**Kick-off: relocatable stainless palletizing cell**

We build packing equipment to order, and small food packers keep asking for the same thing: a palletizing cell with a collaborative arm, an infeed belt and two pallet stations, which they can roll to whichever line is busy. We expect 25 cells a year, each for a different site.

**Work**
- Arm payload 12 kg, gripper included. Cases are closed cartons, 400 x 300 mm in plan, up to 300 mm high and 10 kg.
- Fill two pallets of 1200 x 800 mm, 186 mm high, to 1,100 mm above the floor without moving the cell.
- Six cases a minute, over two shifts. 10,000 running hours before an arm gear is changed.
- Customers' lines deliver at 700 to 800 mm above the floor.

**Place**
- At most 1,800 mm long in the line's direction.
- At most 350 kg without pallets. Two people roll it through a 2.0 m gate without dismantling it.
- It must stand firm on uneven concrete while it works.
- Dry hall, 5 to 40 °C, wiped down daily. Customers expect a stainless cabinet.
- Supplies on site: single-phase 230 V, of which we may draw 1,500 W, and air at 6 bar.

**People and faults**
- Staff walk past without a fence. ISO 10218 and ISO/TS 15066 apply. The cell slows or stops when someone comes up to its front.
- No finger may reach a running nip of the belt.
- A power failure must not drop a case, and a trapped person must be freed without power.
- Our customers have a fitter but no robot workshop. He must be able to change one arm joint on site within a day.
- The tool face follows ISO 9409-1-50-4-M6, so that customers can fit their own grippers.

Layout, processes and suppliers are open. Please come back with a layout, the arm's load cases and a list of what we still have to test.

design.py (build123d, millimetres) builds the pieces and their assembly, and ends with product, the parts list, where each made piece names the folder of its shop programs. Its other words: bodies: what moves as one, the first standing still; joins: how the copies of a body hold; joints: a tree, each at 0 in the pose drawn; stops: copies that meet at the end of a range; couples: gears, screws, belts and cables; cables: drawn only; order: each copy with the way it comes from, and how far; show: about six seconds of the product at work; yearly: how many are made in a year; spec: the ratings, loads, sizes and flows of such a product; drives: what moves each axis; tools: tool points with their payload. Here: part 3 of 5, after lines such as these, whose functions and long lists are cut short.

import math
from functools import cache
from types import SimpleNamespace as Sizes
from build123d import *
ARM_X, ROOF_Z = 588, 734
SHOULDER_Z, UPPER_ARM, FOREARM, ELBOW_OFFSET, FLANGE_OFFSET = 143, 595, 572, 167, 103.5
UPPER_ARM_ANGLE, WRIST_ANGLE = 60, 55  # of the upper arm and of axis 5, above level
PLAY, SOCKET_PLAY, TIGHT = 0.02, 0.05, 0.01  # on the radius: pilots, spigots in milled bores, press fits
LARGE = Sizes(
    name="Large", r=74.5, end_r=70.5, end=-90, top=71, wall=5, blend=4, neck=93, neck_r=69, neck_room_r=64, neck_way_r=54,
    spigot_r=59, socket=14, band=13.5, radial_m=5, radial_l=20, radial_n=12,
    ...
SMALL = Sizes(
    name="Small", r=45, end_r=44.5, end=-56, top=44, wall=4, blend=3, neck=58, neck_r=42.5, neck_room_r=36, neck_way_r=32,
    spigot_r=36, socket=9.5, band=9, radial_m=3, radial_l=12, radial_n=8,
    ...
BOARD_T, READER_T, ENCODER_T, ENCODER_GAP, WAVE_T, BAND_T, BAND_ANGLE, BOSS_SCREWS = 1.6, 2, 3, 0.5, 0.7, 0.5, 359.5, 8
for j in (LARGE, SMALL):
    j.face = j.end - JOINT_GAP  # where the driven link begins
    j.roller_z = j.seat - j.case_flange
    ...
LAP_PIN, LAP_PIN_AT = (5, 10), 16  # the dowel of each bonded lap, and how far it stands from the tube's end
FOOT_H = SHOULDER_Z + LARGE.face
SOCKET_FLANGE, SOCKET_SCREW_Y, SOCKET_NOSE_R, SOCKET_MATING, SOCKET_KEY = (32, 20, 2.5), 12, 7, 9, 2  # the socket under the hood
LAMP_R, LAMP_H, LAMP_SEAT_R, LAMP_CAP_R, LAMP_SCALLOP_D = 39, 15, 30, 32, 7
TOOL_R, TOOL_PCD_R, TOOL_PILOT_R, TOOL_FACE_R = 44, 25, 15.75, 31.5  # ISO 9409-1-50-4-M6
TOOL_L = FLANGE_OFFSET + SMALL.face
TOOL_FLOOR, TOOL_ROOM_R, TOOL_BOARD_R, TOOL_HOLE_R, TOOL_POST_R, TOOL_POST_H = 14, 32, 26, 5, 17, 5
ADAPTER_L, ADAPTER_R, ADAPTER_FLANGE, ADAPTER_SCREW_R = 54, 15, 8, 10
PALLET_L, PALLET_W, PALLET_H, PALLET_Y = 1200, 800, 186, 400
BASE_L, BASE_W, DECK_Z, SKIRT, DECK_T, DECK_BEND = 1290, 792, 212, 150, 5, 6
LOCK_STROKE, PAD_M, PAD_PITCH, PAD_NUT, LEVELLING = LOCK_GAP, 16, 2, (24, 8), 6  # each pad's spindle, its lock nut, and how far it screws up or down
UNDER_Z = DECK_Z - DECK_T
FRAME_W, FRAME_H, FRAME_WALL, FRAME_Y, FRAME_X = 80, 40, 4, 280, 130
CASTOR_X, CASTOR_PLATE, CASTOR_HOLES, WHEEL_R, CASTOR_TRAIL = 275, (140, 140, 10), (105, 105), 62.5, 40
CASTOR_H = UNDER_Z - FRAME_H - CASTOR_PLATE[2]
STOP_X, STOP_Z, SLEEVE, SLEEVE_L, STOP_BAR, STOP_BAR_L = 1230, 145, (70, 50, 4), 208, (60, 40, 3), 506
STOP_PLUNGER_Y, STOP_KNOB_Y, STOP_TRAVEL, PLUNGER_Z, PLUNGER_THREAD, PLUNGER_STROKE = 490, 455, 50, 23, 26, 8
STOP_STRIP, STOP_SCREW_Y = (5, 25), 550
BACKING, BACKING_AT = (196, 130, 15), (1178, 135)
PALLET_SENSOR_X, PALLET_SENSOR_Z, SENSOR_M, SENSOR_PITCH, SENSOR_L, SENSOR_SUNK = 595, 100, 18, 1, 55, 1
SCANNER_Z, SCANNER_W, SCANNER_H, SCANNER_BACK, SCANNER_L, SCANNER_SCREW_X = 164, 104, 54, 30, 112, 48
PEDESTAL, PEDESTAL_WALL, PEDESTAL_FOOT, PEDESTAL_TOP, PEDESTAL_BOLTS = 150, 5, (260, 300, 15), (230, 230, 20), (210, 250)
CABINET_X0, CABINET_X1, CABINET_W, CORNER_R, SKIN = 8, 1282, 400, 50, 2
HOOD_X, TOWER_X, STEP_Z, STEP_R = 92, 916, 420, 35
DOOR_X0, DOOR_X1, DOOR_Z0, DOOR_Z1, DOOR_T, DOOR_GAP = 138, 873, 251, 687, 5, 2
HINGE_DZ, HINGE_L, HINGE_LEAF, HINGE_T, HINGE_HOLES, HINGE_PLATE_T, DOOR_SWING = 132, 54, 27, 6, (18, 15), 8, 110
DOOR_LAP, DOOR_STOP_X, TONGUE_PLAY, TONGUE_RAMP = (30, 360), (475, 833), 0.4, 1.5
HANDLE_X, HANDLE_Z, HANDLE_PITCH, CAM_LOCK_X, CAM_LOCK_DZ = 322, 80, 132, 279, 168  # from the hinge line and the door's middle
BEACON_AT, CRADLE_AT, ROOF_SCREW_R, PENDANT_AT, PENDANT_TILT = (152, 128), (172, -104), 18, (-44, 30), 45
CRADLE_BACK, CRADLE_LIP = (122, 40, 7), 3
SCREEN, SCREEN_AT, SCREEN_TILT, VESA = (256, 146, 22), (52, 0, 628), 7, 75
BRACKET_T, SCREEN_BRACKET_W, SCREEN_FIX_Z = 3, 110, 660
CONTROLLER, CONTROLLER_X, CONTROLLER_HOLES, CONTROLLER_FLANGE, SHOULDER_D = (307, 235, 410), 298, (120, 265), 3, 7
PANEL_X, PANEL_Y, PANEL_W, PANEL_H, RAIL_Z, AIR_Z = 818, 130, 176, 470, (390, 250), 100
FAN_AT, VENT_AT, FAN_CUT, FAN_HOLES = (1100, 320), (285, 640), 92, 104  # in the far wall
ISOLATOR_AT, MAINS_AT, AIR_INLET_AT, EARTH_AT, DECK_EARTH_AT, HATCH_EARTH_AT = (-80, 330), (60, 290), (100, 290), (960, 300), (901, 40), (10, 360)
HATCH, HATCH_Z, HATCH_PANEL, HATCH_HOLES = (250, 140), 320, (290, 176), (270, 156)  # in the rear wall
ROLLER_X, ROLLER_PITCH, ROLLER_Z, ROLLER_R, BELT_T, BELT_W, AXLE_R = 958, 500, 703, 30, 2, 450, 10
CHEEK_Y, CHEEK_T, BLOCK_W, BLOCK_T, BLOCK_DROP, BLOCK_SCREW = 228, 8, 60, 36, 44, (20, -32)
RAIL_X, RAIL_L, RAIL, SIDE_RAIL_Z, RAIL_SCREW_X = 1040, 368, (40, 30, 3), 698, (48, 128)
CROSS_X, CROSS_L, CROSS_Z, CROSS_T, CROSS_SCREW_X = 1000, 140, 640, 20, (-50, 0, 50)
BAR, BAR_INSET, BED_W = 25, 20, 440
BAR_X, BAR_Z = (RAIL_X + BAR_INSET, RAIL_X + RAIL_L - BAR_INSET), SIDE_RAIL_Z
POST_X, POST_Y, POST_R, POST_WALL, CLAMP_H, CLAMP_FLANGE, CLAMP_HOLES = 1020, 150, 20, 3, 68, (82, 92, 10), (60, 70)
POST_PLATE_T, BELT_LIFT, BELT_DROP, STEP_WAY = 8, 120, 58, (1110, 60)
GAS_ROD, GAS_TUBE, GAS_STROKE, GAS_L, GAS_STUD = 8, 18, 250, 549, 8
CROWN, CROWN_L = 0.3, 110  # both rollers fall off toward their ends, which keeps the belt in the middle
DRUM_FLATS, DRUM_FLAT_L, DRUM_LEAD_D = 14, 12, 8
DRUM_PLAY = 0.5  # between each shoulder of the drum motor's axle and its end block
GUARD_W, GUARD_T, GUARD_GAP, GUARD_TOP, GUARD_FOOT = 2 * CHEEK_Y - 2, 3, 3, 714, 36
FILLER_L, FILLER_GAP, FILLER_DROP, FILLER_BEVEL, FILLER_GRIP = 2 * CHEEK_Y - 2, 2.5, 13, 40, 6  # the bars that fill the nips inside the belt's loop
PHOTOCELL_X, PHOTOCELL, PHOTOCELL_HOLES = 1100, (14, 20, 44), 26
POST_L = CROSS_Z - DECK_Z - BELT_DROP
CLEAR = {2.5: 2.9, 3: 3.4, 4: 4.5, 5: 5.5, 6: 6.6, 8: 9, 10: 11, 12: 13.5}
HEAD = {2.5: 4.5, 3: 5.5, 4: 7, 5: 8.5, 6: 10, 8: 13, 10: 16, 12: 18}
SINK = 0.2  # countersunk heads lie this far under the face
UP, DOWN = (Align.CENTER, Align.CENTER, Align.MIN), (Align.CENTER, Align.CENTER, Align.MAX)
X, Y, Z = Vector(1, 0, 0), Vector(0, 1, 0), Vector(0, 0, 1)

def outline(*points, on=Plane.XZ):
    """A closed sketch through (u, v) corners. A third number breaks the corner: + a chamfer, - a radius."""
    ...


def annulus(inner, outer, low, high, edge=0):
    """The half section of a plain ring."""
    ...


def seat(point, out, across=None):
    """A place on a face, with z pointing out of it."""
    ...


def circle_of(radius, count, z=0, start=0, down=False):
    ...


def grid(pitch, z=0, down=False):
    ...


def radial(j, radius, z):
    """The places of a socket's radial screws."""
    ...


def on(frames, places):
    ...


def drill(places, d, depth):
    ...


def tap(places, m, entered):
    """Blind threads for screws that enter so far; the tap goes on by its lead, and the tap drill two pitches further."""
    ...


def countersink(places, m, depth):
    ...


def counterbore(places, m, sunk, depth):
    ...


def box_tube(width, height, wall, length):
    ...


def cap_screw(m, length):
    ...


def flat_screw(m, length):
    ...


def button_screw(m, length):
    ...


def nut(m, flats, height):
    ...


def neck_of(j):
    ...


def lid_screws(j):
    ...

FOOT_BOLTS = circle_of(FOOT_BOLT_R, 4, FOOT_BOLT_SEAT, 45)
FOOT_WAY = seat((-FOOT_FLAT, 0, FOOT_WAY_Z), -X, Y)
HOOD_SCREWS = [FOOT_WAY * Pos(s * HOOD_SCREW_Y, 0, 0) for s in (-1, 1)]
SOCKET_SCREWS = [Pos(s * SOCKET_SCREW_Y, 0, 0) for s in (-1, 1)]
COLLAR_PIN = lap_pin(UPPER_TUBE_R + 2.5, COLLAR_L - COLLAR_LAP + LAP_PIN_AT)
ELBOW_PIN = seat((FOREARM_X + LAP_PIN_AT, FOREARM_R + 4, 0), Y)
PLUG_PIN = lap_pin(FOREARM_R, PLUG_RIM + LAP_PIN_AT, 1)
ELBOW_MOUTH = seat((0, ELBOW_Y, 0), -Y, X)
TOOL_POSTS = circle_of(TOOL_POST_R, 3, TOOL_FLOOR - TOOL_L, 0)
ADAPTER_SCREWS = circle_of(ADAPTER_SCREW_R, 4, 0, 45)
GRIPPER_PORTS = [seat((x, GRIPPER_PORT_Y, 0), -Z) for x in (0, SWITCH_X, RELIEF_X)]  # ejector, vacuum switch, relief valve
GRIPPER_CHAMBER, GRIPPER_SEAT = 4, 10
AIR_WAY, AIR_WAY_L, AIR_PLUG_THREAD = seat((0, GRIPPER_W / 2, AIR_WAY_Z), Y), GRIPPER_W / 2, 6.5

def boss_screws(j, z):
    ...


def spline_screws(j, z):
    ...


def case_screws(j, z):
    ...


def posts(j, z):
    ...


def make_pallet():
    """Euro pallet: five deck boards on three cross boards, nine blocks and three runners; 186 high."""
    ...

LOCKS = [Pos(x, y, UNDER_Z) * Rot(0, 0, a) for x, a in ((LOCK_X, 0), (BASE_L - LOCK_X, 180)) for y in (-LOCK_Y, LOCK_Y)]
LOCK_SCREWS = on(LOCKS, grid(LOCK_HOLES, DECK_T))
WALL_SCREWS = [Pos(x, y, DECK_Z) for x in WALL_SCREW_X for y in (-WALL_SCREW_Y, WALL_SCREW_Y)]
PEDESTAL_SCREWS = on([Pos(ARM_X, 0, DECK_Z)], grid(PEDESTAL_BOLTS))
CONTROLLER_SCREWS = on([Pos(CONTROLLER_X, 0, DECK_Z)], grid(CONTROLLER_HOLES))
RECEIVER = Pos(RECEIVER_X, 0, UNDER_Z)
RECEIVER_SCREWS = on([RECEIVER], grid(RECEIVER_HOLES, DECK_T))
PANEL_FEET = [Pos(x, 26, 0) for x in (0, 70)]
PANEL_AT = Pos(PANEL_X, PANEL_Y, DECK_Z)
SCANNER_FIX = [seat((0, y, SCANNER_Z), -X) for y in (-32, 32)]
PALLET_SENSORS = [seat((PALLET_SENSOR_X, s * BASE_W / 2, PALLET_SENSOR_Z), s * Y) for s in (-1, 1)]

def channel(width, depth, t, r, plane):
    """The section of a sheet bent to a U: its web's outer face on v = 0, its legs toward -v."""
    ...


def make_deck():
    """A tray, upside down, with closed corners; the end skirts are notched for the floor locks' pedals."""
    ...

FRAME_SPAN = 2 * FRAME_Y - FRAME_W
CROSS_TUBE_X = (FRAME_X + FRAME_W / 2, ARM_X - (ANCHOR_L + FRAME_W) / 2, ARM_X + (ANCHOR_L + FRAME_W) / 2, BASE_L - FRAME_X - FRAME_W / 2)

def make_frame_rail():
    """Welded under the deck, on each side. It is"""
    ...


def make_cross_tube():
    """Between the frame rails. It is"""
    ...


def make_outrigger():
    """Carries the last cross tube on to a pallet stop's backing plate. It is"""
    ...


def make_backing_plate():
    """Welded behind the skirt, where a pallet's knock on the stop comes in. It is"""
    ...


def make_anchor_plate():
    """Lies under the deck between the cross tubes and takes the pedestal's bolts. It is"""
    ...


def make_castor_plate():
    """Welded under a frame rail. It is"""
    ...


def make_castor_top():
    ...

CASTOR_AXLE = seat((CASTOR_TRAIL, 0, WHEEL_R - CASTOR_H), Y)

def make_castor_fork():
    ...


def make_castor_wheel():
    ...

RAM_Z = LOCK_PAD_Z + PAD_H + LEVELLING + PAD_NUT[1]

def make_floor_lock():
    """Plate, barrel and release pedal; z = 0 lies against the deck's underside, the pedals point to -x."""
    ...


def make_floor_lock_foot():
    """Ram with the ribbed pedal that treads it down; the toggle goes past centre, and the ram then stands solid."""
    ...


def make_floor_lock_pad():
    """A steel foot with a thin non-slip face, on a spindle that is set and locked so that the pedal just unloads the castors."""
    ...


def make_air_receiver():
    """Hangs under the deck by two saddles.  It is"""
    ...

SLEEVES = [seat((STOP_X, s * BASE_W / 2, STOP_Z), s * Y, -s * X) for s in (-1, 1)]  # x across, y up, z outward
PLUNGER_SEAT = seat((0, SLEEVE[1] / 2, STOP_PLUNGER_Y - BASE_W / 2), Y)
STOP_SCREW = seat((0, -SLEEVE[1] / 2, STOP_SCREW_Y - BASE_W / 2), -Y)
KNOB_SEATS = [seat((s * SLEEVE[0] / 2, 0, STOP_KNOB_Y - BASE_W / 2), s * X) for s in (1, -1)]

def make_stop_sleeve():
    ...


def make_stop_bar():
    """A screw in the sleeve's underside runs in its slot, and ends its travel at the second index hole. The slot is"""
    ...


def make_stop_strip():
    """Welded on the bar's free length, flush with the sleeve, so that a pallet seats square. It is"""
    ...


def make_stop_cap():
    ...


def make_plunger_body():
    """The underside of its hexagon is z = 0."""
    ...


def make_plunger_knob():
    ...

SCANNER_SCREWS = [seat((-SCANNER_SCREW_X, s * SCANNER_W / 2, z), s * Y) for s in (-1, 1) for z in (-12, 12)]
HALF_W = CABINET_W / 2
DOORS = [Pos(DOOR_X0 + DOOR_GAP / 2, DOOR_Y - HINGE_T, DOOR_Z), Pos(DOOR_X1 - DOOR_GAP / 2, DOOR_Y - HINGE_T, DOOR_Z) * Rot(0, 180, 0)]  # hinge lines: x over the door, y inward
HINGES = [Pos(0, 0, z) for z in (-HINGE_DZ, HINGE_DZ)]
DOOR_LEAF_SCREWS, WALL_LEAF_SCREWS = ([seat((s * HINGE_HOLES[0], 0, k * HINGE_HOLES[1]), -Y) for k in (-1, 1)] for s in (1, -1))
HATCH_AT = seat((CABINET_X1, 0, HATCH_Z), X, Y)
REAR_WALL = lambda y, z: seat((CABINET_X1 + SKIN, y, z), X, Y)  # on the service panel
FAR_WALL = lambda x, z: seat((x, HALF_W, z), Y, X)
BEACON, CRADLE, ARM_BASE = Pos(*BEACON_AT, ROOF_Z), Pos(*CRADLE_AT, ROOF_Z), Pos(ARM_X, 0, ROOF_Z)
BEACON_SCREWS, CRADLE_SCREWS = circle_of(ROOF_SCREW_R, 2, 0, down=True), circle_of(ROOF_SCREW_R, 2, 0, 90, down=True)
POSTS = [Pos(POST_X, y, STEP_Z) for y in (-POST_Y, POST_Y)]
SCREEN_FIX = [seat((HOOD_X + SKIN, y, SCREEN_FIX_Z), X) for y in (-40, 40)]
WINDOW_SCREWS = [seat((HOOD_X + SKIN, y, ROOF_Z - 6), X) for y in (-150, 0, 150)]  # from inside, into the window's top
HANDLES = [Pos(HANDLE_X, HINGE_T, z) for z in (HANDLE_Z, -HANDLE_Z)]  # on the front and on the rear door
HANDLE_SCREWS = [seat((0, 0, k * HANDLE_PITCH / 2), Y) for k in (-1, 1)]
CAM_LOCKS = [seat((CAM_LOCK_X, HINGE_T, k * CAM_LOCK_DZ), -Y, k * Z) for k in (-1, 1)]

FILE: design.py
def make_hinge_door_leaf():
    with BuildPart() as leaf:
        Box(HINGE_LEAF, HINGE_T, HINGE_L, align=(Align.MIN, Align.MIN, Align.CENTER))
        Cylinder(HINGE_T + 0.2, HINGE_L, mode=Mode.SUBTRACT)
        Cylinder(HINGE_T - 0.2, HINGE_L / 2)
        Box(HINGE_LEAF / 3, HINGE_T / 2, HINGE_L / 2, align=(Align.MIN, Align.MIN, Align.CENTER))
        Cylinder(2.55, HINGE_L, mode=Mode.SUBTRACT)
        countersink(DOOR_LEAF_SCREWS, 5, HINGE_T)
    return leaf.part


def make_handle():
    half = HANDLE_PITCH / 2
    with BuildPart() as handle:
        extrude(outline((0, -half - 9), (-38, -half - 7, -9), (-52, 0, -220), (-38, half + 7, -9), (0, half + 9), (0, half - 9),
                        (-29, half - 9, -7), (-40, 0, -160), (-29, 9 - half, -7), (0, 9 - half), on=Plane.YZ), 12, both=True)
        drill(HANDLE_SCREWS, 6, 12)
    return handle.part


def make_cam_lock():
    with BuildPart() as body:
        revolve(outline((6.05, -12), (9.5, -12), (9.5, 0), (13, 0), (11, 4), (8.1, 4), (8.1, 2), (6.05, 2)), Axis.Z)
        with Locations(*[(0, s * 10, 0) for s in (-1, 1)]):
            Box(20, 4, 12, align=DOWN, mode=Mode.SUBTRACT)
    return body.part


def make_lock_barrel():
    with BuildPart() as barrel:
        revolve(outline((0, -12.1), (6, -12.1), (6, 2.05), (8, 2.05), (8, 4.5, 0.5), (0, 4.5)), Axis.Z)
        with Locations((0, 0, -12.1)):
            Box(8, 8, 1.9, align=DOWN)
        with Locations((0, 0, 4.5)):
            Box(7, 1.5, 6, mode=Mode.SUBTRACT)
        drill([seat((0, 0, -14), -Z)], 5, 9)
    return barrel.part


def make_lock_tongue():
    """Cranked, so that it bears behind the door stop."""
    behind = -DOOR_T - SKIN - TONGUE_PLAY
    with BuildPart() as tongue:
        extrude(outline((-8, -12.1), (-8, -14.1), (22, -14.1), (30, behind - 2), (46, behind - 2), (46, behind), (29, behind), (21, -12.1)), 8, both=True)
        for s in (-1, 1):
            extrude(outline((2 * s, behind), (8 * s, behind), (8 * s, behind - TONGUE_RAMP), on=Plane.YZ.offset(25)), 21, dir=X, mode=Mode.SUBTRACT)
        Box(8.05, 8.05, 40, mode=Mode.SUBTRACT)
    return tongue.part


SCREEN_FRAME = Pos(*SCREEN_AT) * Rot(0, SCREEN_TILT, 0) * seat((0, 0, 0), X, Y)  # the screen's back; z points into the cabinet


def make_screen():
    with BuildPart() as screen:
        with BuildSketch():
            RectangleRounded(*SCREEN[:2], 5)
            with Locations((0, -SCREEN[1] / 2 - 2)):
                RectangleRounded(72, 20, 3)
        extrude(amount=-SCREEN[2])
        with Locations((0, 0, -SCREEN[2])):
            Box(SCREEN[0] - 14, SCREEN[1] - 14, 1.6, mode=Mode.SUBTRACT)
        drill(grid((VESA, VESA)), 4, 7)
    return screen.part


def make_screen_bracket():
    """A hook that hangs on the bulkhead; its leaning web has the VESA 75 holes."""
    t, spot = BRACKET_T, lambda v, w: (SCREEN_FRAME * Pos(0, v, w)).position
    top = SCREEN_FIX_Z + 30
    x_at = lambda w, z: spot(0, w).X + (z - spot(0, w).Z) * math.tan(math.radians(SCREEN_TILT))
    with BuildPart() as bracket:
        extrude(outline((spot(-52, 0).X, spot(-52, 0).Z), (x_at(0, top), top, -2 * t), (HOOD_X, top, -2 * t), (HOOD_X, SCREEN_FIX_Z - 10), (HOOD_X - t, SCREEN_FIX_Z - 10),
                        (HOOD_X - t, top - t, -t), (x_at(t, top - t), top - t, -t), (spot(-52, t).X, spot(-52, t).Z)), SCREEN_BRACKET_W / 2, both=True)
        drill(on([SCREEN_FRAME], grid((VESA, VESA), t)), CLEAR[4], t)
        drill([SCREEN_FRAME * Pos(0, -10, t)], 20, t)
        drill([p * Pos(0, 0, -SKIN) for p in SCREEN_FIX], CLEAR[6], t)
    return bracket.part


def make_beacon_base():
    with BuildPart() as base:
        revolve(annulus(0, 28, 0, 34, 0.8), Axis.Z)
        drill(BEACON_SCREWS, 4, 10)
    return base.part


def make_beacon_lens():
    with BuildPart() as lens:
        revolve(outline((25, 34), (28, 34), (28, 72, -20), (0, 72), (0, 69), (25, 69, -17)), Axis.Z)
    return lens.part


PENDANT_FRAME = Pos(PENDANT_AT[0], 0, PENDANT_AT[1]) * Rot(0, -PENDANT_TILT, 0)  # on the cradle: x up the handheld, z = 0 its face
PENDANT_L, PENDANT_W, PENDANT_T, PENDANT_HEAD_R = 102, 50, 24, 28


def pendant_plan(grow=0):
    with BuildSketch() as plan:
        with Locations((-grow, 0)):
            RectangleRounded(PENDANT_L, PENDANT_W + 2 * grow, 5 + grow, align=(Align.MIN, Align.CENTER))
        with Locations((PENDANT_L, 0)):
            Circle(PENDANT_HEAD_R + grow)
    return plan.sketch


def make_pendant():
    plan = pendant_plan()
    with BuildPart() as case:
        extrude(plan, -PENDANT_T)
        chamfer(case.edges().group_by(Axis.Z)[-1], 2)
        with Locations(seat((PENDANT_L + PENDANT_HEAD_R - 2, 0, -PENDANT_T / 2), X)):
            Cylinder(2.5, 26, align=UP)
    return case.part


def make_pendant_mushroom():
    with BuildPart() as button:
        revolve(outline((0, 4), (9, 4), (9, 14), (16, 14), (16, 25, -6), (0, 26)), Axis.Z)
    return button.part


def make_cradle():
    """A wedge with a pocket for the handheld, and fingers on each side. Its back runs on under the emergency stop, and a lip hooks the handheld's foot."""
    pocket = pendant_plan(0.5).moved(PENDANT_FRAME * Pos(0, 0, -PENDANT_T))
    with BuildPart() as cradle:
        extrude(outline((-34, 0), (36, 0), (36, 72), (-28, 8), (-34, 14)), PENDANT_W / 2 + 3, both=True)
        with Locations(PENDANT_FRAME * Pos(-5, 0, -PENDANT_T - 5)):
            Box(92, PENDANT_W + 10, 13, align=(Align.MIN, Align.CENTER, Align.MIN))
            for x, long in ((0, 14), (36, 14), (68, 14)):
                with Locations((x, 0, 0)):
                    Box(long, PENDANT_W + 10, PENDANT_T + 7, align=(Align.MIN, Align.CENTER, Align.MIN))
        extrude(pocket, 2 * PENDANT_T, mode=Mode.SUBTRACT)
        with Locations(PENDANT_FRAME * Pos(CRADLE_BACK[0], 0, -PENDANT_T)):
            Box(CRADLE_BACK[0] / 2, *CRADLE_BACK[1:], align=(Align.MAX, Align.CENTER, Align.MAX))
        with Locations(PENDANT_FRAME * Pos(-5, 0, 0.5)):
            Box(5 + CRADLE_LIP + 2, PENDANT_W + 10, CRADLE_LIP, align=(Align.MIN, Align.CENTER, Align.MIN))
        Cylinder(6.7, 2 * SKIN, align=DOWN)  # lines the roof's hole
        drill([seat((0, 0, -2 * SKIN), -Z)], 9, 50)
        drill(CRADLE_SCREWS, 3.3, 13)
    return cradle.part


# ================================================================ conveyor
ROLLERS = [seat((ROLLER_X + k * ROLLER_PITCH, 0, ROLLER_Z), Y, X) for k in (0, 1)]
OUTER_Y = CHEEK_Y + CHEEK_T
AXLE_L = 2 * (OUTER_Y + 24)
TENSION_Y, TENSION_SUNK, TENSION_L, TAKE_UP = OUTER_Y + 14, 6, 40, 10  # the belt's path goes from 1168 to 1208: a belt 10 short slides on, and one 10 long is stretched by 1 %


def make_belt():
    with BuildPart() as belt:
        with BuildSketch():
            SlotCenterToCenter(ROLLER_PITCH, 2 * (ROLLER_R + BELT_T))
            SlotCenterToCenter(ROLLER_PITCH, 2 * ROLLER_R, mode=Mode.SUBTRACT)
        extrude(amount=BELT_W / 2, both=True)
    return belt.part


TENSION_HOLES = [seat((AXLE_R, 0, s * TENSION_Y), X) for s in (-1, 1)]


def crowned(end, edge):
    """A roller's outside, from end to end."""
    return [(ROLLER_R - CROWN, -end, edge), (ROLLER_R, CROWN_L - end), (ROLLER_R, end - CROWN_L), (ROLLER_R - CROWN, end, edge)]


def make_drum_axle():
    """The drum motor's fixed part: axle, stator and gearing. Flats on both ends take its torque, and its cable leaves through the far end."""
    end, inner = OUTER_Y + DRUM_FLAT_L, CHEEK_Y - 12
    with BuildPart() as axle:
        revolve(outline((0, -end), (AXLE_R, -end, 1), (AXLE_R, -inner), (25, -inner), (25, inner), (AXLE_R, inner), (AXLE_R, end, 1), (0, end)), Axis.Z)
        with Locations(*[(i * (DRUM_FLATS + AXLE_R) / 2, 0, k * end) for i in (-1, 1) for k in (-1, 1)]):
            Box(AXLE_R, 2 * AXLE_R, 2 * (DRUM_FLAT_L + DRUM_PLAY), mode=Mode.SUBTRACT)
        drill([Pos(0, 0, end)], DRUM_LEAD_D, end - inner)
    return axle.part


def make_drum_shell():
    end, inner, bore = CHEEK_Y - 1, CHEEK_Y - 11.8, AXLE_R + 0.05
    with BuildPart() as shell:
        revolve(outline((bore, -end), *crowned(end, 0.8), (bore, end), (bore, inner), (ROLLER_R - 2, inner), (ROLLER_R - 2, -inner), (bore, -inner)), Axis.Z)
    return shell.part


IDLER_BEARING = (25, 52, 15)  # 6205
IDLER_SEAT = CHEEK_Y - 3 - IDLER_BEARING[2]


def make_idler():
    end, bore = CHEEK_Y - 1, IDLER_BEARING[1] / 2 - TIGHT
    with BuildPart() as tube:
        revolve(outline((bore, -end, 0.5), *crowned(end, 0.5), (bore, end, 0.5), (bore, IDLER_SEAT), (ROLLER_R - 6, IDLER_SEAT), (ROLLER_R - 6, -IDLER_SEAT), (bore, -IDLER_SEAT)), Axis.Z)
    return tube.part


def make_idler_axle():
    """Stands still."""
    end, journal, r = AXLE_L / 2, CHEEK_Y - 1, IDLER_BEARING[0] / 2 + TIGHT / 2
    half = [(AXLE_R, end, 1), (AXLE_R, journal), (r, journal, 0.5), (r, IDLER_SEAT), (15, IDLER_SEAT)]
    with BuildPart() as axle:
        revolve(outline((0, end), *half, *[(p[0], -p[1], *p[2:]) for p in half[::-1]], (0, -end)), Axis.Z)
        drill(TENSION_HOLES, 6, 2 * AXLE_R)
    return axle.part


# Cheeks and end blocks are drawn about their roller's axis, x toward the conveyor's middle and y up.
BLOCK_SCREWS = [Pos(s * BLOCK_SCREW[0], BLOCK_SCREW[1], 0) for s in (-1, 1)]
RAIL_V = SIDE_RAIL_Z - ROLLER_Z
FRONT_RAIL, REAR_RAIL = RAIL_X - ROLLER_X, ROLLER_X + ROLLER_PITCH - RAIL_X - RAIL_L
CROSS_V = CROSS_Z + CROSS_T / 2 - ROLLER_Z

def cheek(rail, drop, take_up=0, crest=ROLLER_R + BELT_T):
    """Its tail runs on behind the side rail. As far as the crest it is level with the belt."""
    nose, body, long, low, high = ROLLER_R + BELT_T, rail + 87, rail + RAIL_SCREW_X[1] + 15, RAIL_V - RAIL[1] / 2, RAIL_V + RAIL[1] / 2
    with BuildPart() as plate:
        extrude(outline((-nose, -drop, -4), (body, -drop, -4), (body, low, -8), (long, low, -4), (long, high, -4), (crest, high, -5), (crest, nose, -nose + 16), (-nose, nose, -nose), on=Plane.XY), CHEEK_T, dir=Z)
        with BuildSketch():
            SlotCenterToCenter(2 * take_up, 2 * AXLE_R + 0.4) if take_up else Circle(AXLE_R + 0.2)
        extrude(amount=CHEEK_T, mode=Mode.SUBTRACT)
        face = [Pos(0, 0, CHEEK_T)]
        drill(on(face, BLOCK_SCREWS), 6, CHEEK_T)
        drill(on(face, [Pos(rail + x, RAIL_V, 0) for x in RAIL_SCREW_X]), CLEAR[6], CHEEK_T)
        drill([Pos(rail + BAR_INSET, RAIL_V, CHEEK_T)], CLEAR[5], CHEEK_T)
    return plate.part


def make_front_cheek():
    plate = cheek(FRONT_RAIL, ROLLER_Z - CROSS_Z + 2)
    with BuildPart() as part:
        add(plate)
        drill([Pos(CROSS_X - ROLLER_X + x, CROSS_V, CHEEK_T) for x in CROSS_SCREW_X], CLEAR[6], CHEEK_T)
    return part.part


def make_rear_cheek():
    return cheek(REAR_RAIL, BLOCK_DROP, TAKE_UP, REAR_RAIL + BAR_INSET + 2)  # its round corner begins over the slider bed, so that no finger gets in between filler and idler


def end_block(toe):
    """z = 0 lies on the cheek."""
    half, top = BLOCK_W / 2, ROLLER_R + 2
    foot = [(half + toe, -BLOCK_DROP), (half + toe, -BLOCK_DROP + 14, -3), (half, -BLOCK_DROP + 14, -9)] if toe else [(half, -BLOCK_DROP, -3)]
    with BuildPart() as block:
        extrude(outline((-half, -BLOCK_DROP, -3), *foot, (half, top, -24), (-half, top, -24), on=Plane.XY), BLOCK_T, dir=Z)
        counterbore(on([Pos(0, 0, BLOCK_T)], BLOCK_SCREWS), 6, BLOCK_T - 22, BLOCK_T)
    return block.part


def make_rear_block():
    """The idler's axle sits in a slot, where a screw from the outer end draws it: the two screws tension and track the belt."""
    body = end_block(0)
    with BuildPart() as block:
        add(body)
        with BuildSketch():
            SlotCenterToCenter(2 * TAKE_UP, 2 * AXLE_R + 0.2)
        extrude(amount=AXLE_L / 2 - OUTER_Y + 0.5, mode=Mode.SUBTRACT)
        counterbore([seat((s * BLOCK_W / 2, 0, TENSION_Y - OUTER_Y), s * X) for s in (-1, 1)], 6, TENSION_SUNK, BLOCK_W / 2)
    return block.part


def make_near_front_block():
    """Its pocket holds the drum motor's axle by the flats."""
    body = end_block(24)
    with BuildPart() as block:
        add(body)
        with BuildSketch():
            RectangleRounded(DRUM_FLATS + 0.1, 2 * AXLE_R + 0.2, 3)
        extrude(amount=DRUM_FLAT_L + 0.5, mode=Mode.SUBTRACT)
    return block.part


def make_far_front_block():
    block = make_near_front_block()
    with BuildPart() as part:
        add(block.mirror(Plane.XY))
        drill([Pos()], 10, BLOCK_T)  # for the drum motor's cable
    return part.part


RAIL_HOLES = [*RAIL_SCREW_X, *[RAIL_L - x for x in RAIL_SCREW_X]]


BAR_WAYS = [seat((-RAIL[0] / 2, 0, z), -X) for z in (BAR_INSET, RAIL_L - BAR_INSET)]  # for the heads of the bar screws
PHOTOCELL_SEAT = seat((0, RAIL[1] / 2, PHOTOCELL_X - RAIL_X), Y, Z)
PHOTOCELL_SCREWS = [Pos(s * PHOTOCELL_HOLES / 2, 0, 0) for s in (-1, 1)]


def side_rail(depth):
    """Along z; the wall at -x lies on the cheeks."""
    tube = box_tube(*RAIL, RAIL_L)
    with BuildPart() as rail:
        add(tube)
        drill([seat((-RAIL[0] / 2, 0, z), -X) for z in RAIL_HOLES], CLEAR[6], RAIL[2])
        drill(BAR_WAYS, 11, depth)
    return rail.part


def make_near_rail():
    return side_rail(RAIL[2])


def make_far_rail():
    """The bar screws are reached through it, so that the far side comes off as one and the belt slides out. Its holes are"""
    tube = side_rail(RAIL[0])
    with BuildPart() as rail:
        add(tube)
        drill(on([PHOTOCELL_SEAT], PHOTOCELL_SCREWS), 3, RAIL[2])
    return rail.part


def tongue(out):
    """The nut bar in a side rail's end; z = 0 is the rail's end, and it stands out as far as the end block."""
    wide, high = RAIL[0] - 2 * RAIL[2] - 1, RAIL[1] - 2 * RAIL[2] - 1
    with BuildPart() as bar:
        with BuildSketch(Plane.XY.offset(-out)):
            with Locations((wide / 2 - RAIL[0] / 2 + RAIL[2], 0)):
                RectangleRounded(wide, high, RAIL[2] + 1)
        extrude(amount=out + RAIL_SCREW_X[1] + 15)
        tap([seat((RAIL[2] - RAIL[0] / 2, 0, z), -X) for z in RAIL_SCREW_X], 6, 14)
        drill(BAR_WAYS[:1], 11, RAIL[0])
    return bar.part


def make_front_tongue():
    return tongue(FRONT_RAIL - BLOCK_W / 2 - 1)


def make_rear_tongue():
    return tongue(REAR_RAIL - BLOCK_W / 2 - 1)


BED_SCREW_Y, FILLER_SCREW_Y = (-150, 150), (-190, 190)
GUARD_X = ROLLER_X - ROLLER_R - BELT_T - GUARD_GAP - GUARD_T - CROSS_X  # its outer face, on the cross plate
GUARD_SCREWS = [Pos(GUARD_X + GUARD_FOOT - 12, y, CROSS_T) for y in (-150, 0, 150)]


def make_cross_plate():
    with BuildPart() as plate:
        Box(CROSS_L, 2 * CHEEK_Y, CROSS_T, align=UP)
        tap([seat((x, s * CHEEK_Y, CROSS_T / 2), s * Y) for x in CROSS_SCREW_X for s in (-1, 1)], 6, 12)
        drill(on([Pos(POST_X - CROSS_X, y, CROSS_T) for y in (-POST_Y, POST_Y)], grid(CLAMP_HOLES)), 8, CROSS_T)
        tap(GUARD_SCREWS, 5, 7)
        tap([seat((POST_X - CROSS_X, y, 0), -Z) for y in (-POST_Y, POST_Y)], 6, GAS_STUD)
    return plate.part


def make_nip_guard():
    """Fills the gap where the belt runs down behind the cabinet, to under 5 mm and from cheek to cheek."""
    t, x, top = GUARD_T, GUARD_X, GUARD_TOP - CROSS_Z
    with BuildPart() as guard:
        extrude(outline((x, top), (x, CROSS_T, -2 * t), (x + GUARD_FOOT, CROSS_T), (x + GUARD_FOOT, CROSS_T + t), (x + t, CROSS_T + t, -t), (x + t, top)), GUARD_W / 2, both=True)
        drill(on(GUARD_SCREWS, [Pos(0, 0, t)]), CLEAR[5], t)
    return guard.part


def make_bed_bar():
    """Ties the cheeks together and carries the slider bed. It is"""
    with BuildPart() as bar:
        Box(BAR, 2 * CHEEK_Y, BAR)
        tap([seat((0, s * CHEEK_Y, 0), s * Y) for s in (-1, 1)], 5, 12)
        drill([seat((BAR / 2, y, 0), X) for y in BED_SCREW_Y + FILLER_SCREW_Y], 5, BAR)
    return bar.part


BED_L = BAR_X[1] - BAR_X[0] + BAR + 2 * SKIN
BED_SCREWS, FILLER_SCREWS = ([seat((s * BED_L / 2, y, BAR_Z - ROLLER_Z - ROLLER_R), s * X) for s in (-1, 1) for y in row] for row in (BED_SCREW_Y, FILLER_SCREW_Y))
FILLER_REACH = (BAR_X[0] - BAR / 2 - SKIN - ROLLER_X, ROLLER_X + ROLLER_PITCH - TAKE_UP - BAR_X[1] - BAR / 2 - SKIN)  # from the bed's ends to the drum's axis, and to the idler's at its slackest


def make_slider_bed():
    """Carries the belt's upper run on z = 0. It is"""
    with BuildPart() as bed:
        extrude(channel(BED_L, 45, SKIN, 2 * SKIN, Plane.XZ), BED_W / 2, both=True)
        drill(BED_SCREWS + FILLER_SCREWS, CLEAR[5], SKIN)
    return bed.part


def filler_section(reach):
    """x = 0 lies on the bed's end, and z = 0 is level with the roller's axis. A face and a bevel follow the roller to within 5 mm, and the top lies a sheet's thickness under the belt."""
    r, top, bevel = ROLLER_R + FILLER_GAP, ROLLER_R - SKIN, math.radians(FILLER_BEVEL)
    return [(0, -FILLER_DROP), (reach - r, -FILLER_DROP), (reach - r, r * math.tan(bevel / 2)), (reach - (r - top * math.sin(bevel)) / math.cos(bevel), top), (0, top)]


def filler(reach):
    """Fills the belt's loop between bed and roller from cheek to cheek, so that no finger gets to the nip. It is"""
    deep, level = reach - ROLLER_R - FILLER_GAP, BAR_Z - ROLLER_Z
    with BuildPart() as bar:
        extrude(outline(*filler_section(reach)), FILLER_L / 2, both=True)
        counterbore([seat((deep, y, level), X) for y in FILLER_SCREW_Y], 5, deep - FILLER_GRIP, deep)
        drill([seat((deep, y, level), X) for y in BED_SCREW_Y], 11, deep)  # for the heads of the bed screws
    return bar.part


def make_drum_filler():
    return filler(FILLER_REACH[0])


def make_idler_filler():
    return filler(FILLER_REACH[1])


POST_FOOT_Z = CROSS_Z - POST_L
POST_STOP = seat((0, POST_R, STEP_Z - SKIN - POST_PLATE_T - BELT_LIFT - HEAD[6] / 2 - POST_FOOT_Z), Y)


def make_post():
    """The head of a screw near its foot meets the post plate while the clamp is still full. The screw is"""
    with BuildPart() as post:
        revolve(annulus(POST_R - POST_WALL, POST_R, 0, POST_L), Axis.Z)
        drill([POST_STOP], 6, 2 * POST_WALL)
    return post.part


def make_gas_spring():
    """Inside each post, from the cross plate (z = 0) down."""
    end = GAS_STROKE + 5 - GAS_L
    with BuildPart() as tube:
        revolve(outline((GAS_ROD / 2 + 0.05, end), (GAS_TUBE / 2, end, 1), (GAS_TUBE / 2, 0, 1), (3, 0), (3, GAS_STUD, 0.6), (0, GAS_STUD), (0, -10), (GAS_ROD / 2 + 0.05, -10)), Axis.Z)
    return tube.part


def make_gas_spring_rod():
    """Screwed into the deck, whose top is z = 0. It is"""
    with BuildPart() as rod:
        revolve(outline((0, -GAS_STUD), (3, -GAS_STUD, 0.6), (3, 0), (GAS_ROD / 2, 0), (GAS_ROD / 2, GAS_STROKE + 30), (0, GAS_STROKE + 30)), Axis.Z)
    return rod.part


CLAMP_BOLT = seat((POST_R + 12, -17, CLAMP_H - 16), -Y, X)


def make_post_clamp():
    """Flanged tube clamp, slit on +x."""
    with BuildPart() as clamp:
        with BuildSketch():
            RectangleRounded(*CLAMP_FLANGE[:2], 10)
        extrude(amount=CLAMP_FLANGE[2])
        Cone(POST_R + 13, POST_R + 8, CLAMP_H, align=UP)
        for turn, foot in ((90, CLAMP_FLANGE[1]), (180, CLAMP_FLANGE[0]), (270, CLAMP_FLANGE[1])):  # gussets
            extrude(outline((POST_R, 0), (foot / 2 - 1, 0), (foot / 2 - 1, CLAMP_FLANGE[2]), (POST_R + 9, CLAMP_H - 4), (POST_R, CLAMP_H - 4)).rotate(Axis.Z, turn), 4, both=True)
        with Locations((POST_R + 8, 0, CLAMP_H - 16)):
            Box(30, 34, 28)
        drill([Pos(0, 0, CLAMP_H)], 2 * POST_R + 0.1, CLAMP_H)
        with Locations((POST_R + 12, 0, CLAMP_FLANGE[2] + 4)):
            Box(40, 3, CLAMP_H, align=UP, mode=Mode.SUBTRACT)
        drill([CLAMP_BOLT], CLEAR[8], 17)
        drill([CLAMP_BOLT], 8, 34)
        drill(grid(CLAMP_HOLES, CLAMP_FLANGE[2]), CLEAR[8], CLAMP_FLANGE[2])
    return clamp.part


def make_clamp_lever():
    with BuildPart() as lever:
        revolve(outline((0, -32), (4, -32, 0.6), (4, 0), (8, 0), (8, 8), (10.5, 8), (10.5, 34, -3), (0, 34)), Axis.Z)
        extrude(outline((0, 16), (92, 34, -4), (92, 44, -4), (0, 32)), 7, both=True)
    return lever.part


def make_photocell():
    """Stands on the far rail and looks across, 15 above the belt, which runs on by a set distance once a box has cut the beam. It is"""
    with BuildPart() as sensor:
        Box(PHOTOCELL_HOLES + 10, PHOTOCELL[1], 3, align=UP)
        Box(*PHOTOCELL, align=UP)
        drill([seat((0, -PHOTOCELL[1] / 2, PHOTOCELL[2] - 7), -Y)], 9, 0.5)
        drill(on([Pos(0, 0, 3)], PHOTOCELL_SCREWS), CLEAR[3], 3)
    return sensor.part


def make_controller():
    """Its far flange slides under two shoulder screws, and its near one is screwed down; it goes in and out by the front door."""
    (long, wide, high), t = CONTROLLER, CONTROLLER_FLANGE
    with BuildPart() as case:
        with BuildSketch():
            RectangleRounded(long, wide, 8)
        extrude(amount=high)
        Box(long - 20, CONTROLLER_HOLES[1] + 20, t, align=UP)
        drill(grid(CONTROLLER_HOLES, t)[::2], CLEAR[5], t)
        with BuildSketch():
            with Locations(*on(grid(CONTROLLER_HOLES)[1::2], [Pos(0, 10)])):
                SlotCenterToCenter(20, SHOULDER_D + 0.2, rotation=90)
        extrude(amount=t, mode=Mode.SUBTRACT)
        with Locations((0, -wide / 2, 70)):  # air slots
            with Locations(*[(0, 0, 14 * k) for k in range(7)]):
                Box(long - 90, 6, 6, mode=Mode.SUBTRACT)
        with Locations(*CONTROLLER_PORTS):
            Cylinder(10, 12, align=UP)
    return case.part


CONTROLLER_PORTS = [Pos(x, y, CONTROLLER[2]) for x, y in ((100, 0), (100, 95), (60, -95), (-40, 0), (-80, -60), (-80, 60), (-120, 95), (100, -50), (20, -95))]  # arm, mains, I/O, screen, handheld, beacon, scanner, earth, safety
PANEL_T, DIN_L, DIN_SCREW_X = 5, 168, 76
DIN_RAILS = [seat((0, 0, z), -Y, X) for z in RAIL_Z]
DIN_SCREWS = [Pos(s * DIN_SCREW_X, 0, 1) for s in (-1, 1)]
AIR_UNIT = seat((0, 0, AIR_Z), -Y, X)
AIR_SCREWS = [Pos(s * 66, 0, 3) for s in (-1, 1)]


def make_shoulder_screw():
    high = CONTROLLER_FLANGE + 0.2
    with BuildPart() as screw:
        revolve(outline((0, -7), (2.5, -7, 0.5), (2.5, 0), (SHOULDER_D / 2, 0), (SHOULDER_D / 2, high), (5.5, high), (5.5, high + 2.7, 0.5), (0, high + 2.7)), Axis.Z)
        with Locations((0, 0, high + 2.7)):
            Box(11, 1.2, 1.3, align=DOWN, mode=Mode.SUBTRACT)
    return screw.part


def make_electrical_plate():
    t = PANEL_T
    with BuildPart() as plate:
        extrude(outline((0, PANEL_H), (0, 0, -2 * t), (40, 0), (40, t), (t, t, -t), (t, PANEL_H), on=Plane.YZ), PANEL_W / 2, both=True)
        drill([p * Pos(0, 0, t) for p in PANEL_FEET], CLEAR[5], t)
        drill([p * Pos(0, 0, -1) for p in on(DIN_RAILS, DIN_SCREWS)] + [AIR_UNIT * p * Pos(0, 0, -3) for p in AIR_SCREWS], 4, t)
    return plate.part


def make_din_rail():
    """Top hat rail 35 x 7.5 to EN 60715."""
    half = [(13.5, 0), (13.5, 6.5), (17.5, 6.5), (17.5, 7.5), (12.5, 7.5), (12.5, 1)]
    with BuildPart() as rail:
        extrude(outline(*half, *[(-u, v) for u, v in half[::-1]], on=Plane.YZ), DIN_L / 2, both=True)
        drill(DIN_SCREWS, CLEAR[4], 1)
    return rail.part


def din_device(wide, high, deep):
    """A housing with two sprung catches for the rail's lips, and a shoulder for terminals at top and bottom."""
    catch = [(17.6, 22), (17.6, 6.4), (17, 6.4), (17, 6), (18.2, 3.5), (19.2, 3.5), (19.2, 22), (20.4, 22), (20.4, 3)]
    half = [(16.8, 7.5), (16.8, 22), *catch, (high / 2, 3), (high / 2, 0.7 * deep), (22.5, 0.7 * deep), (22.5, deep)]
    with BuildPart() as device:
        extrude(outline(*half, *[(-u, v) for u, v in half[::-1]], on=Plane.YZ), wide / 2, both=True)
        with Locations((0, 0, 0.7 * deep)):
            with GridLocations(9, high - 16, int(wide / 9), 2):
                Cylinder(2.5, 6, mode=Mode.SUBTRACT)
    return device.part


DEVICES = {  # rail, place along it, width, height, depth
    "Breaker": (0, -52, 36, 82, 74), "Contactor": (0, -15, 36, 82, 70), "Power supply": (0, 36, 63, 124, 114),
    "Safety relay": (1, -58, 23, 100, 112), "Belt driver": (1, -22, 45, 100, 100), "Terminal strip": (1, 36, 66, 72, 55)}


def make_air_unit():
    """Pressure switch, non-return valve, filter regulator and a 3/2 valve that stays where it was last set, on one bracket."""
    with BuildPart() as unit:
        Box(148, 40, 3, align=UP)
        with Locations((28, 0, 3)):
            Box(44, 44, 44, align=UP)
        with Locations(seat((28, -68, 25), Y)):
            Cylinder(17, 120, align=UP)
        with Locations((-22, 0, 3)):
            Box(56, 30, 34, align=UP)
        drill(AIR_SCREWS, CLEAR[4], 3)
    return unit.part


def wall_unit(deep):
    """A fan or filter frame behind the far wall; z = 0 is the wall's inner face."""
    with BuildPart() as frame:
        with BuildSketch():
            RectangleRounded(FAN_HOLES + 16, FAN_HOLES + 16, 6)
            for r in range(18, FAN_CUT // 2, 8):
                Circle(FAN_CUT / 2 - r + 16, mode=Mode.SUBTRACT)
                Circle(FAN_CUT / 2 - r + 11)
            with PolarLocations(0, 2, angular_range=180):
                Rectangle(FAN_CUT, 4)
        extrude(amount=-deep)
        drill(grid((FAN_HOLES, FAN_HOLES)), 4, 10)
    return frame.part


def make_isolator():
    with BuildPart() as switch:
        with Locations((0, 0, -SKIN)):
            Box(50, 50, 56, align=DOWN)
            Cylinder(11, 12, align=UP)
        drill([Pos(0, 0, 10)], 6.1, 20)
    return switch.part


def make_isolator_bezel():
    with BuildPart() as bezel:
        revolve(outline((11, 0), (32, 0), (32, 14, 2), (3.05, 14), (3.05, 12.1), (11, 12.1)), Axis.Z)
    return bezel.part


def make_isolator_knob():
    with BuildPart() as knob:
        revolve(outline((0, -10), (3, -10), (3, 10.5), (6, 10.5), (6, 12), (3, 12), (3, 14.1), (0, 14.1)), Axis.Z)
        with Locations((0, 0, 14.1)):
            Box(52, 12, 16, align=UP)
    return knob.part


def inlet(m, bore):
    """A gland or bulkhead fitting; the wall's outer face is z = 0."""
    with BuildPart() as fitting:
        revolve(outline((bore / 2, -10), (m / 2, -10), (m / 2, 0), (m / 2 + 2, 0), (m / 2 + 2, 24, -4), (bore / 2, 24)), Axis.Z)
        with BuildSketch():
            RegularPolygon(m / 2 + 2.5, 6, major_radius=False)
            Circle(m / 2, mode=Mode.SUBTRACT)
        extrude(amount=6)
    return fitting.part


def grommet(d, t, wall=2, lip=2):
    with BuildPart() as rubber:
        revolve(outline((d / 2 - wall, lip), (d / 2 + 1, lip), (d / 2 + 1, 0), (d / 2, 0), (d / 2, -t), (d / 2 + 0.8, -t), (d / 2, -t - lip), (d / 2 - wall, -t - lip)), Axis.Z)
    return rubber.part


def make_earth_lug():
    with BuildPart() as lug:
        Cylinder(6, 1, align=UP)
        Box(24, 6, 1, align=(Align.MAX, Align.CENTER, Align.MIN))
        drill([Pos(0, 0, 1)], 6.4, 1)
    return lug.part


# ================================================================ places
def slant(angle):
    return X.rotate(Axis.Y, -angle)


H1 = ARM_BASE * seat((0, 0, SHOULDER_Z), Z, -Y)  # the six housings
H2 = seat(H1.position - Y * LARGE.offset, -Y, slant(UPPER_ARM_ANGLE))
H3 = seat(H2.position + slant(UPPER_ARM_ANGLE) * UPPER_ARM, -Y, -slant(UPPER_ARM_ANGLE))
ELBOW = Pos(H3.position + Y * ELBOW_OFFSET)
H4 = seat(ELBOW.position + X * FOREARM, Y, -X)
H5 = seat(H4.position - Y * SMALL.offset, -slant(WRIST_ANGLE), Y)
H6 = seat(H5.position + slant(WRIST_ANGLE) * SMALL.offset, -slant(WRIST_ANGLE - 90), -slant(WRIST_ANGLE))
TOOL = H6 * Pos(0, 0, SMALL.face)
ADAPTER = TOOL * Pos(0, 0, -TOOL_L) * Rot(0, 180, 0)
GRIPPER = ADAPTER * Pos(0, 0, ADAPTER_L)
LAMP = H6 * Pos(0, 0, SMALL.top + SMALL.lid_h)
LARGE.at, SMALL.at = [H1, H2, H3], [H4, H5, H6]
# Sockets: first those of the three output flanges, then those of the tubes.
LARGE.mouths = [ARM_BASE * Pos(0, 0, FOOT_H), H1 * neck_of(LARGE), ELBOW * ELBOW_MOUTH, H2 * neck_of(LARGE), H3 * neck_of(LARGE)]
SMALL.mouths = [H5 * neck_of(SMALL), H6 * neck_of(SMALL), TOOL, H4 * neck_of(SMALL)]
for j in (LARGE, SMALL):
    j.out = [mouth * Pos(0, 0, -j.face) for mouth in j.mouths[:3]]
    j.socket_screws = on(j.mouths, radial(j, j.band_r - SINK, -j.band / 2))
    j.balls = on(j.at, [Pos(0, 0, j.ball_z), Pos(0, 0, j.rear_z)])
    j.steadies = on(j.at, [Pos(0, 0, j.steady_z)])
    j.board_l = 2 * j.post_m
    j.stud = j.brake_flange + min(j.rear_t - 0.5, 2 * j.post_m)


def lift(places, z):
    return on(places, [Pos(0, 0, z)])


LAP_PINS = lift([*on(LARGE.mouths[3:], [COLLAR_PIN]), ELBOW * ELBOW_PIN, SMALL.mouths[3] * PLUG_PIN], -LAP_PIN[1])
EJECTOR = GRIPPER * GRIPPER_PORTS[0]
PALLETS = [Pos(PALLET_L / 2 - 5, s * (PALLET_Y + PALLET_W / 2), 0) for s in (-1, 1)]
FRAME_Z = UNDER_Z - FRAME_H / 2
CASTORS = [Pos(x, y, CASTOR_H) for x in (CASTOR_X, BASE_L - CASTOR_X) for y in (-FRAME_Y, FRAME_Y)]
CASTOR_SCREWS = on(CASTORS, grid(CASTOR_HOLES, -5, down=True))
PLUNGERS = on(SLEEVES, [PLUNGER_SEAT])
KNOB_NUTS = [sleeve * knob for sleeve, knob in zip(SLEEVES, KNOB_SEATS)]
STOP_STRIPS = [sleeve * Pos(s * (STOP_BAR[0] + STOP_STRIP[0]) / 2, 0, SLEEVE_L + 2) for sleeve, s in zip(SLEEVES, (-1, 1))]
SCANNER = Pos(0, 0, SCANNER_Z)
PEDESTAL_AT = Pos(ARM_X, 0, DECK_Z)
PENDANT = CRADLE * PENDANT_FRAME
PENDANT_KEYS = [PENDANT * Pos(16 + 22 * k, y, 0) for k in range(3) for y in (-12, 12)]
DOOR_STOPS = [seat((sum(DOOR_STOP_X) / 2, SKIN - HALF_W, z), Y, X) for z in (DOOR_Z0 - 3, DOOR_Z1 + 3)]
HINGE_AT = on(DOORS, HINGES)
WALL_LEAF_AT, DOOR_LEAF_AT = on(HINGE_AT, WALL_LEAF_SCREWS), on(HINGE_AT, DOOR_LEAF_SCREWS)
HANDLE_AT = [door_at * handle for door_at, handle in zip(DOORS, HANDLES)]
LOCK_AT = on(DOORS[1:], CAM_LOCKS)
WALL_UNITS = lift([FAR_WALL(*FAN_AT), FAR_WALL(*VENT_AT)], -SKIN)
FLIP = Rot(180, 0, 0)
EARTHS = [FAR_WALL(*EARTH_AT) * Pos(0, 0, -SKIN) * FLIP, Pos(*DECK_EARTH_AT, DECK_Z), REAR_WALL(*HATCH_EARTH_AT) * Pos(0, 0, -SKIN) * FLIP]  # the studs of cabinet, deck and service panel, on bare metal
DEVICE_AT = {name: PANEL_AT * DIN_RAILS[rail] * Pos(x, 0, 0) for name, (rail, x, *_) in DEVICES.items()}
CROSS = Pos(CROSS_X, 0, CROSS_Z)
CLAMPS = POSTS + [Pos(POST_X, y, CROSS_Z) * FLIP for y in (-POST_Y, POST_Y)]
POST_FEET = [Pos(POST_X, y, POST_FOOT_Z) * Rot(0, 0, turn) for y, turn in ((-POST_Y, 0), (POST_Y, 180))]
FRONT_CHEEKS = [seat((ROLLER_X, y, ROLLER_Z), -Y, X) for y in (-CHEEK_Y, OUTER_Y)]
REAR_CHEEKS = [seat((ROLLER_X + ROLLER_PITCH, y, ROLLER_Z), Y, -X) for y in (-OUTER_Y, CHEEK_Y)]
FRONT_BLOCKS = [seat((ROLLER_X, s * OUTER_Y, ROLLER_Z), -Y, X) for s in (-1, 1)]
REAR_BLOCKS = [seat((ROLLER_X + ROLLER_PITCH, s * OUTER_Y, ROLLER_Z), s * Y, -s * X) for s in (-1, 1)]
RAIL_ENDS = [[seat((x, s * (OUTER_Y + RAIL[0] / 2), SIDE_RAIL_Z), way, s * Y) for s in (-1, 1)] for x, way in ((RAIL_X, X), (RAIL_X + RAIL_L, -X))]
BOX_SENSOR = RAIL_ENDS[0][1] * PHOTOCELL_SEAT
BED = Pos(sum(BAR_X) / 2, 0, ROLLER_Z + ROLLER_R)
FILLERS = [seat((BED.position.X + s * BED_L / 2, 0, ROLLER_Z), Z, s * X) for s in (-1, 1)]
IDLER_BEARINGS = [ROLLERS[1] * turn * Pos(0, 0, IDLER_SEAT) for turn in (FLIP, Pos())]
ROLLER_ENDS = (ROLLER_X, ROLLER_X + ROLLER_PITCH)

# Screws and nuts: standard, thread, length, places. Those of the arm are class 12.9 (countersunk 10.9), and they, the castors' and the conveyor's go in with thread locker.
# Lid screws, gripper screws, the air plug and the spigots in their sockets get sealant; the faces of retainer, gear case, circular spline, bearing plate, clamp disc and flexspline get liquid gasket.
CAP, FLAT, BUTTON = "ISO4762", "ISO10642", "ISO7380"
SCREWS = {
    "Castor screw": (CAP, 10, 16, CASTOR_SCREWS),
    "Floor lock screw": (FLAT, 5, 12, lift(LOCK_SCREWS, -SINK)),
    "Pedestal bolt": (CAP, 12, 40, lift(PEDESTAL_SCREWS, PEDESTAL_FOOT[2])),
    "Deck screw": (CAP, 5, 10, lift(CONTROLLER_SCREWS[::2], CONTROLLER_FLANGE) + lift(on([PANEL_AT], PANEL_FEET), PANEL_T) + lift(SCANNER_FIX, BRACKET_T)),
    "Wall screw": (CAP, 6, 10, lift(WALL_SCREWS, SKIN)),
    "Receiver screw": (CAP, 6, 12, RECEIVER_SCREWS),
    "Bar stop screw": (CAP, 6, 10, on(SLEEVES, [STOP_SCREW])),
    "Post stop screw": (CAP, 6, 8, on(POST_FEET, [POST_STOP])),
    "Service panel screw": (BUTTON, 6, 12, on([HATCH_AT], grid(HATCH_HOLES, SKIN))),
    "Guard screw": (BUTTON, 5, 10, lift(on([CROSS], GUARD_SCREWS), GUARD_T)),
    "Panel screw": (BUTTON, 4, 8, on([PANEL_AT], on(DIN_RAILS, DIN_SCREWS) + on([AIR_UNIT], AIR_SCREWS)) + on([SCREEN_FRAME], grid((VESA, VESA), BRACKET_T))),
    "Scanner screw": (BUTTON, 5, 10, lift(on([SCANNER], SCANNER_SCREWS), BRACKET_T)),
    "Cabinet screw": (BUTTON, 4, 10, on(WALL_UNITS, grid((FAN_HOLES, FAN_HOLES), SKIN)) + lift(on([BEACON], BEACON_SCREWS), SKIN)),
    "Screen bracket screw": (BUTTON, 6, 12, SCREEN_FIX),
    "Window screw": (BUTTON, 3, 10, WINDOW_SCREWS),
    "Earth screw": (BUTTON, 6, 14, [stud * Pos(0, 0, -t) * FLIP for stud, t in zip(EARTHS, (SKIN, DECK_T, SKIN))]),
    "Hinge screw": (FLAT, 5, 20, lift(WALL_LEAF_AT + DOOR_LEAF_AT, -SINK)),
    "Handle screw": (BUTTON, 6, 16, lift(on(HANDLE_AT, HANDLE_SCREWS), DOOR_T)),
    "Tongue screw": (BUTTON, 5, 8, on(LOCK_AT, [seat((0, 0, -14.1), -Z)])),
    "Clamp screw": (CAP, 8, 20, on(CLAMPS, grid(CLAMP_HOLES, CLAMP_FLANGE[2]))),
    "Pinch screw": (CAP, 8, 30, on(CLAMPS[1:], [CLAMP_BOLT])),
    "Cheek screw": (BUTTON, 6, 20, [seat((CROSS_X + x, s * OUTER_Y, CROSS_Z + CROSS_T / 2), s * Y) for s in (-1, 1) for x in CROSS_SCREW_X]),
    "Bar screw": (BUTTON, 5, 20, [seat((x, s * OUTER_Y, BAR_Z), s * Y) for s in (-1, 1) for x in BAR_X]),
    "Rail screw": (CAP, 6, 25, [seat((RAIL_X + x, s * CHEEK_Y, SIDE_RAIL_Z), -s * Y) for s in (-1, 1) for x in RAIL_HOLES]),
    "Bed screw": (BUTTON, 5, 12, on([BED], BED_SCREWS)),
    "Filler screw": (CAP, 5, 16, lift(on([BED], FILLER_SCREWS), FILLER_GRIP)),
    "Block screw": (CAP, 6, 30, [seat((x + k * BLOCK_SCREW[0], s * (OUTER_Y + 22), ROLLER_Z + BLOCK_SCREW[1]), s * Y) for s in (-1, 1) for x in ROLLER_ENDS for k in (-1, 1)]),
    "Tension screw": (CAP, 6, TENSION_L, [seat((ROLLER_ENDS[1] + BLOCK_W / 2 - TENSION_SUNK, s * TENSION_Y, ROLLER_Z), X) for s in (-1, 1)]),
    "Photocell screw": (CAP, 3, 6, lift(on([BOX_SENSOR], PHOTOCELL_SCREWS), 3)),
    "Foot bolt": (CAP, 10, 35, on([ARM_BASE], FOOT_BOLTS)),
    "Arm socket screw": (FLAT, 3, 8, lift(on([ARM_BASE * FOOT_WAY], SOCKET_SCREWS), SOCKET_FLANGE[2] - SINK)),
    "Plug screw": (CAP, 4, 20, lift(on([ARM_BASE], HOOD_SCREWS), 12)),
    "Tool board screw": (BUTTON, 3, 5, lift(on([TOOL], TOOL_POSTS), TOOL_POST_H + BOARD_T)),
    "Adapter screw": (CAP, 6, 16, on([ADAPTER], circle_of(TOOL_PCD_R, 4, ADAPTER_FLANGE, 45))),
    "Gripper screw": (CAP, 5, 20, lift(on([GRIPPER], ADAPTER_SCREWS), GRIPPER_SEAT)),
}

for j in (LARGE, SMALL):
    SCREWS.update({
        f"{j.name} socket screw": (FLAT, j.radial_m, j.radial_l, j.socket_screws),
        f"{j.name} flexspline screw": (CAP, j.boss_m, j.boss_l, on(j.out, boss_screws(j, j.boss_z + j.boss_t + j.washer_t))),
        f"{j.name} spline screw": (CAP, j.spline_m, j.spline_l, on(j.at, spline_screws(j, j.motor_z + j.plate_t))),
        f"{j.name} case screw": (CAP, j.case_m, j.case_l, on(j.at, case_screws(j, j.roller_z - j.retainer_t + j.case_sunk))),
        f"{j.name} board screw": (BUTTON, j.post_m, j.board_l, on(j.at, posts(j, j.board_top))),
        f"{j.name} lid screw": (CAP, j.lid_m, j.lid_l, on(j.at, lid_screws(j)))})
PANEL_NUTS = {  # thread, pitch, across flats, height, places
    "Sensor nut": (SENSOR_M, SENSOR_PITCH, 24, 4, on(PALLET_SENSORS, [Pos(0, 0, -DECK_T) * FLIP])),
    "Gland nut": (20, 1.5, 26, 5, [REAR_WALL(*MAINS_AT) * Pos(0, 0, -SKIN) * FLIP]),
    "Inlet nut": (16, 1.5, 22, 5, [REAR_WALL(*AIR_INLET_AT) * Pos(0, 0, -SKIN) * FLIP]),
    "Cam lock nut": (19, 1, 22, 4, on(LOCK_AT, [Pos(0, 0, -DOOR_T) * FLIP])),
    "Button nut": (16, 1, 19, 3, [LAMP * Pos(0, 0, LAMP_H) * FLIP])}
HINGE_WASHERS = on(DOOR_LEAF_AT, [Pos(0, 0, -HINGE_T - DOOR_T) * FLIP])
CRADLE_SCREW_AT = lift(on([CRADLE], CRADLE_SCREWS), SKIN)
GRIPPER_PLUG = GRIPPER * AIR_WAY


def at(places, piece):
    return [place * piece for place in places]


def screws(name):
    standard, m, length, places = SCREWS[name]
    return at(places, {CAP: cap_screw, FLAT: flat_screw, BUTTON: button_screw}[standard](m, length))


def panel_nuts(name):
    m, _, flats, height, places = PANEL_NUTS[name]
    return at(places, nut(m, flats, height))


def make_tapping_screw():
    with BuildPart() as screw:
        revolve(outline((0, -13), (0.4, -13), (2.1, -9.6), (2.1, 0), (4, 0), (4, 3.4, -1.6), (0, 3.4)), Axis.Z)
    return screw.part


if __name__ == "__main__":
    assembly = Compound(children=[
        *at(PALLETS, make_pallet()),  # Pallet
        Pos() * make_deck(),  # Deck-1
        *at([seat((FRAME_X, y, FRAME_Z), X, Y) for y in (-FRAME_Y, FRAME_Y)], make_frame_rail()),  # Frame rail
        *at([seat((x, -FRAME_SPAN / 2, FRAME_Z), Y, X) for x in CROSS_TUBE_X], make_cross_tube()),  # Cross tube
        *at([seat((CROSS_TUBE_X[-1], s * (FRAME_Y + FRAME_W / 2), FRAME_Z), s * Y, X) for s in (-1, 1)], make_outrigger()),  # Outrigger
        *at([seat((BACKING_AT[0], s * (BASE_W / 2 - DECK_T), BACKING_AT[1]), -s * Y, X) for s in (-1, 1)], make_backing_plate()),  # Backing plate
        Pos(ARM_X, 0, UNDER_Z) * make_anchor_plate(),  # Anchor plate-1
        *at(CASTORS, make_castor_plate()),  # Castor plate
        *at(CASTORS, make_castor_top()),  # Castor top
        *at(CASTORS, make_castor_fork()),  # Castor fork
        *at(on(CASTORS, [CASTOR_AXLE]), make_castor_wheel()),  # Castor wheel
        *at(LOCKS, make_floor_lock()),  # Floor lock
        *at(LOCKS, make_floor_lock_foot()),  # Floor lock foot
        *at(LOCKS, make_floor_lock_pad()),  # Floor lock pad
        *at(lift(LOCKS, RAM_Z - PAD_NUT[1]), nut(PAD_M, *PAD_NUT)),  # Floor lock nut
        RECEIVER * make_air_receiver(),  # Air receiver-1
        *at(SLEEVES, make_stop_sleeve()),  # Stop sleeve
        *at(SLEEVES, make_stop_bar()),  # Stop bar
        *at(STOP_STRIPS, make_stop_strip()),  # Stop strip
        *at(lift(SLEEVES, STOP_BAR_L), make_stop_cap()),  # Stop cap
        *at(PLUNGERS, nut(16, 24, 13)),  # Plunger weld nut
        *at(lift(PLUNGERS, 13), nut(16, 24, 8)),  # Plunger lock nut
        *at(lift(PLUNGERS, PLUNGER_Z), make_plunger_body()),  # Index plunger
        *at(lift(PLUNGERS, PLUNGER_Z), make_plunger_knob()),  # Plunger knob
        *at(KNOB_NUTS, nut(8, 14, 6.5)),  # Knob weld nut
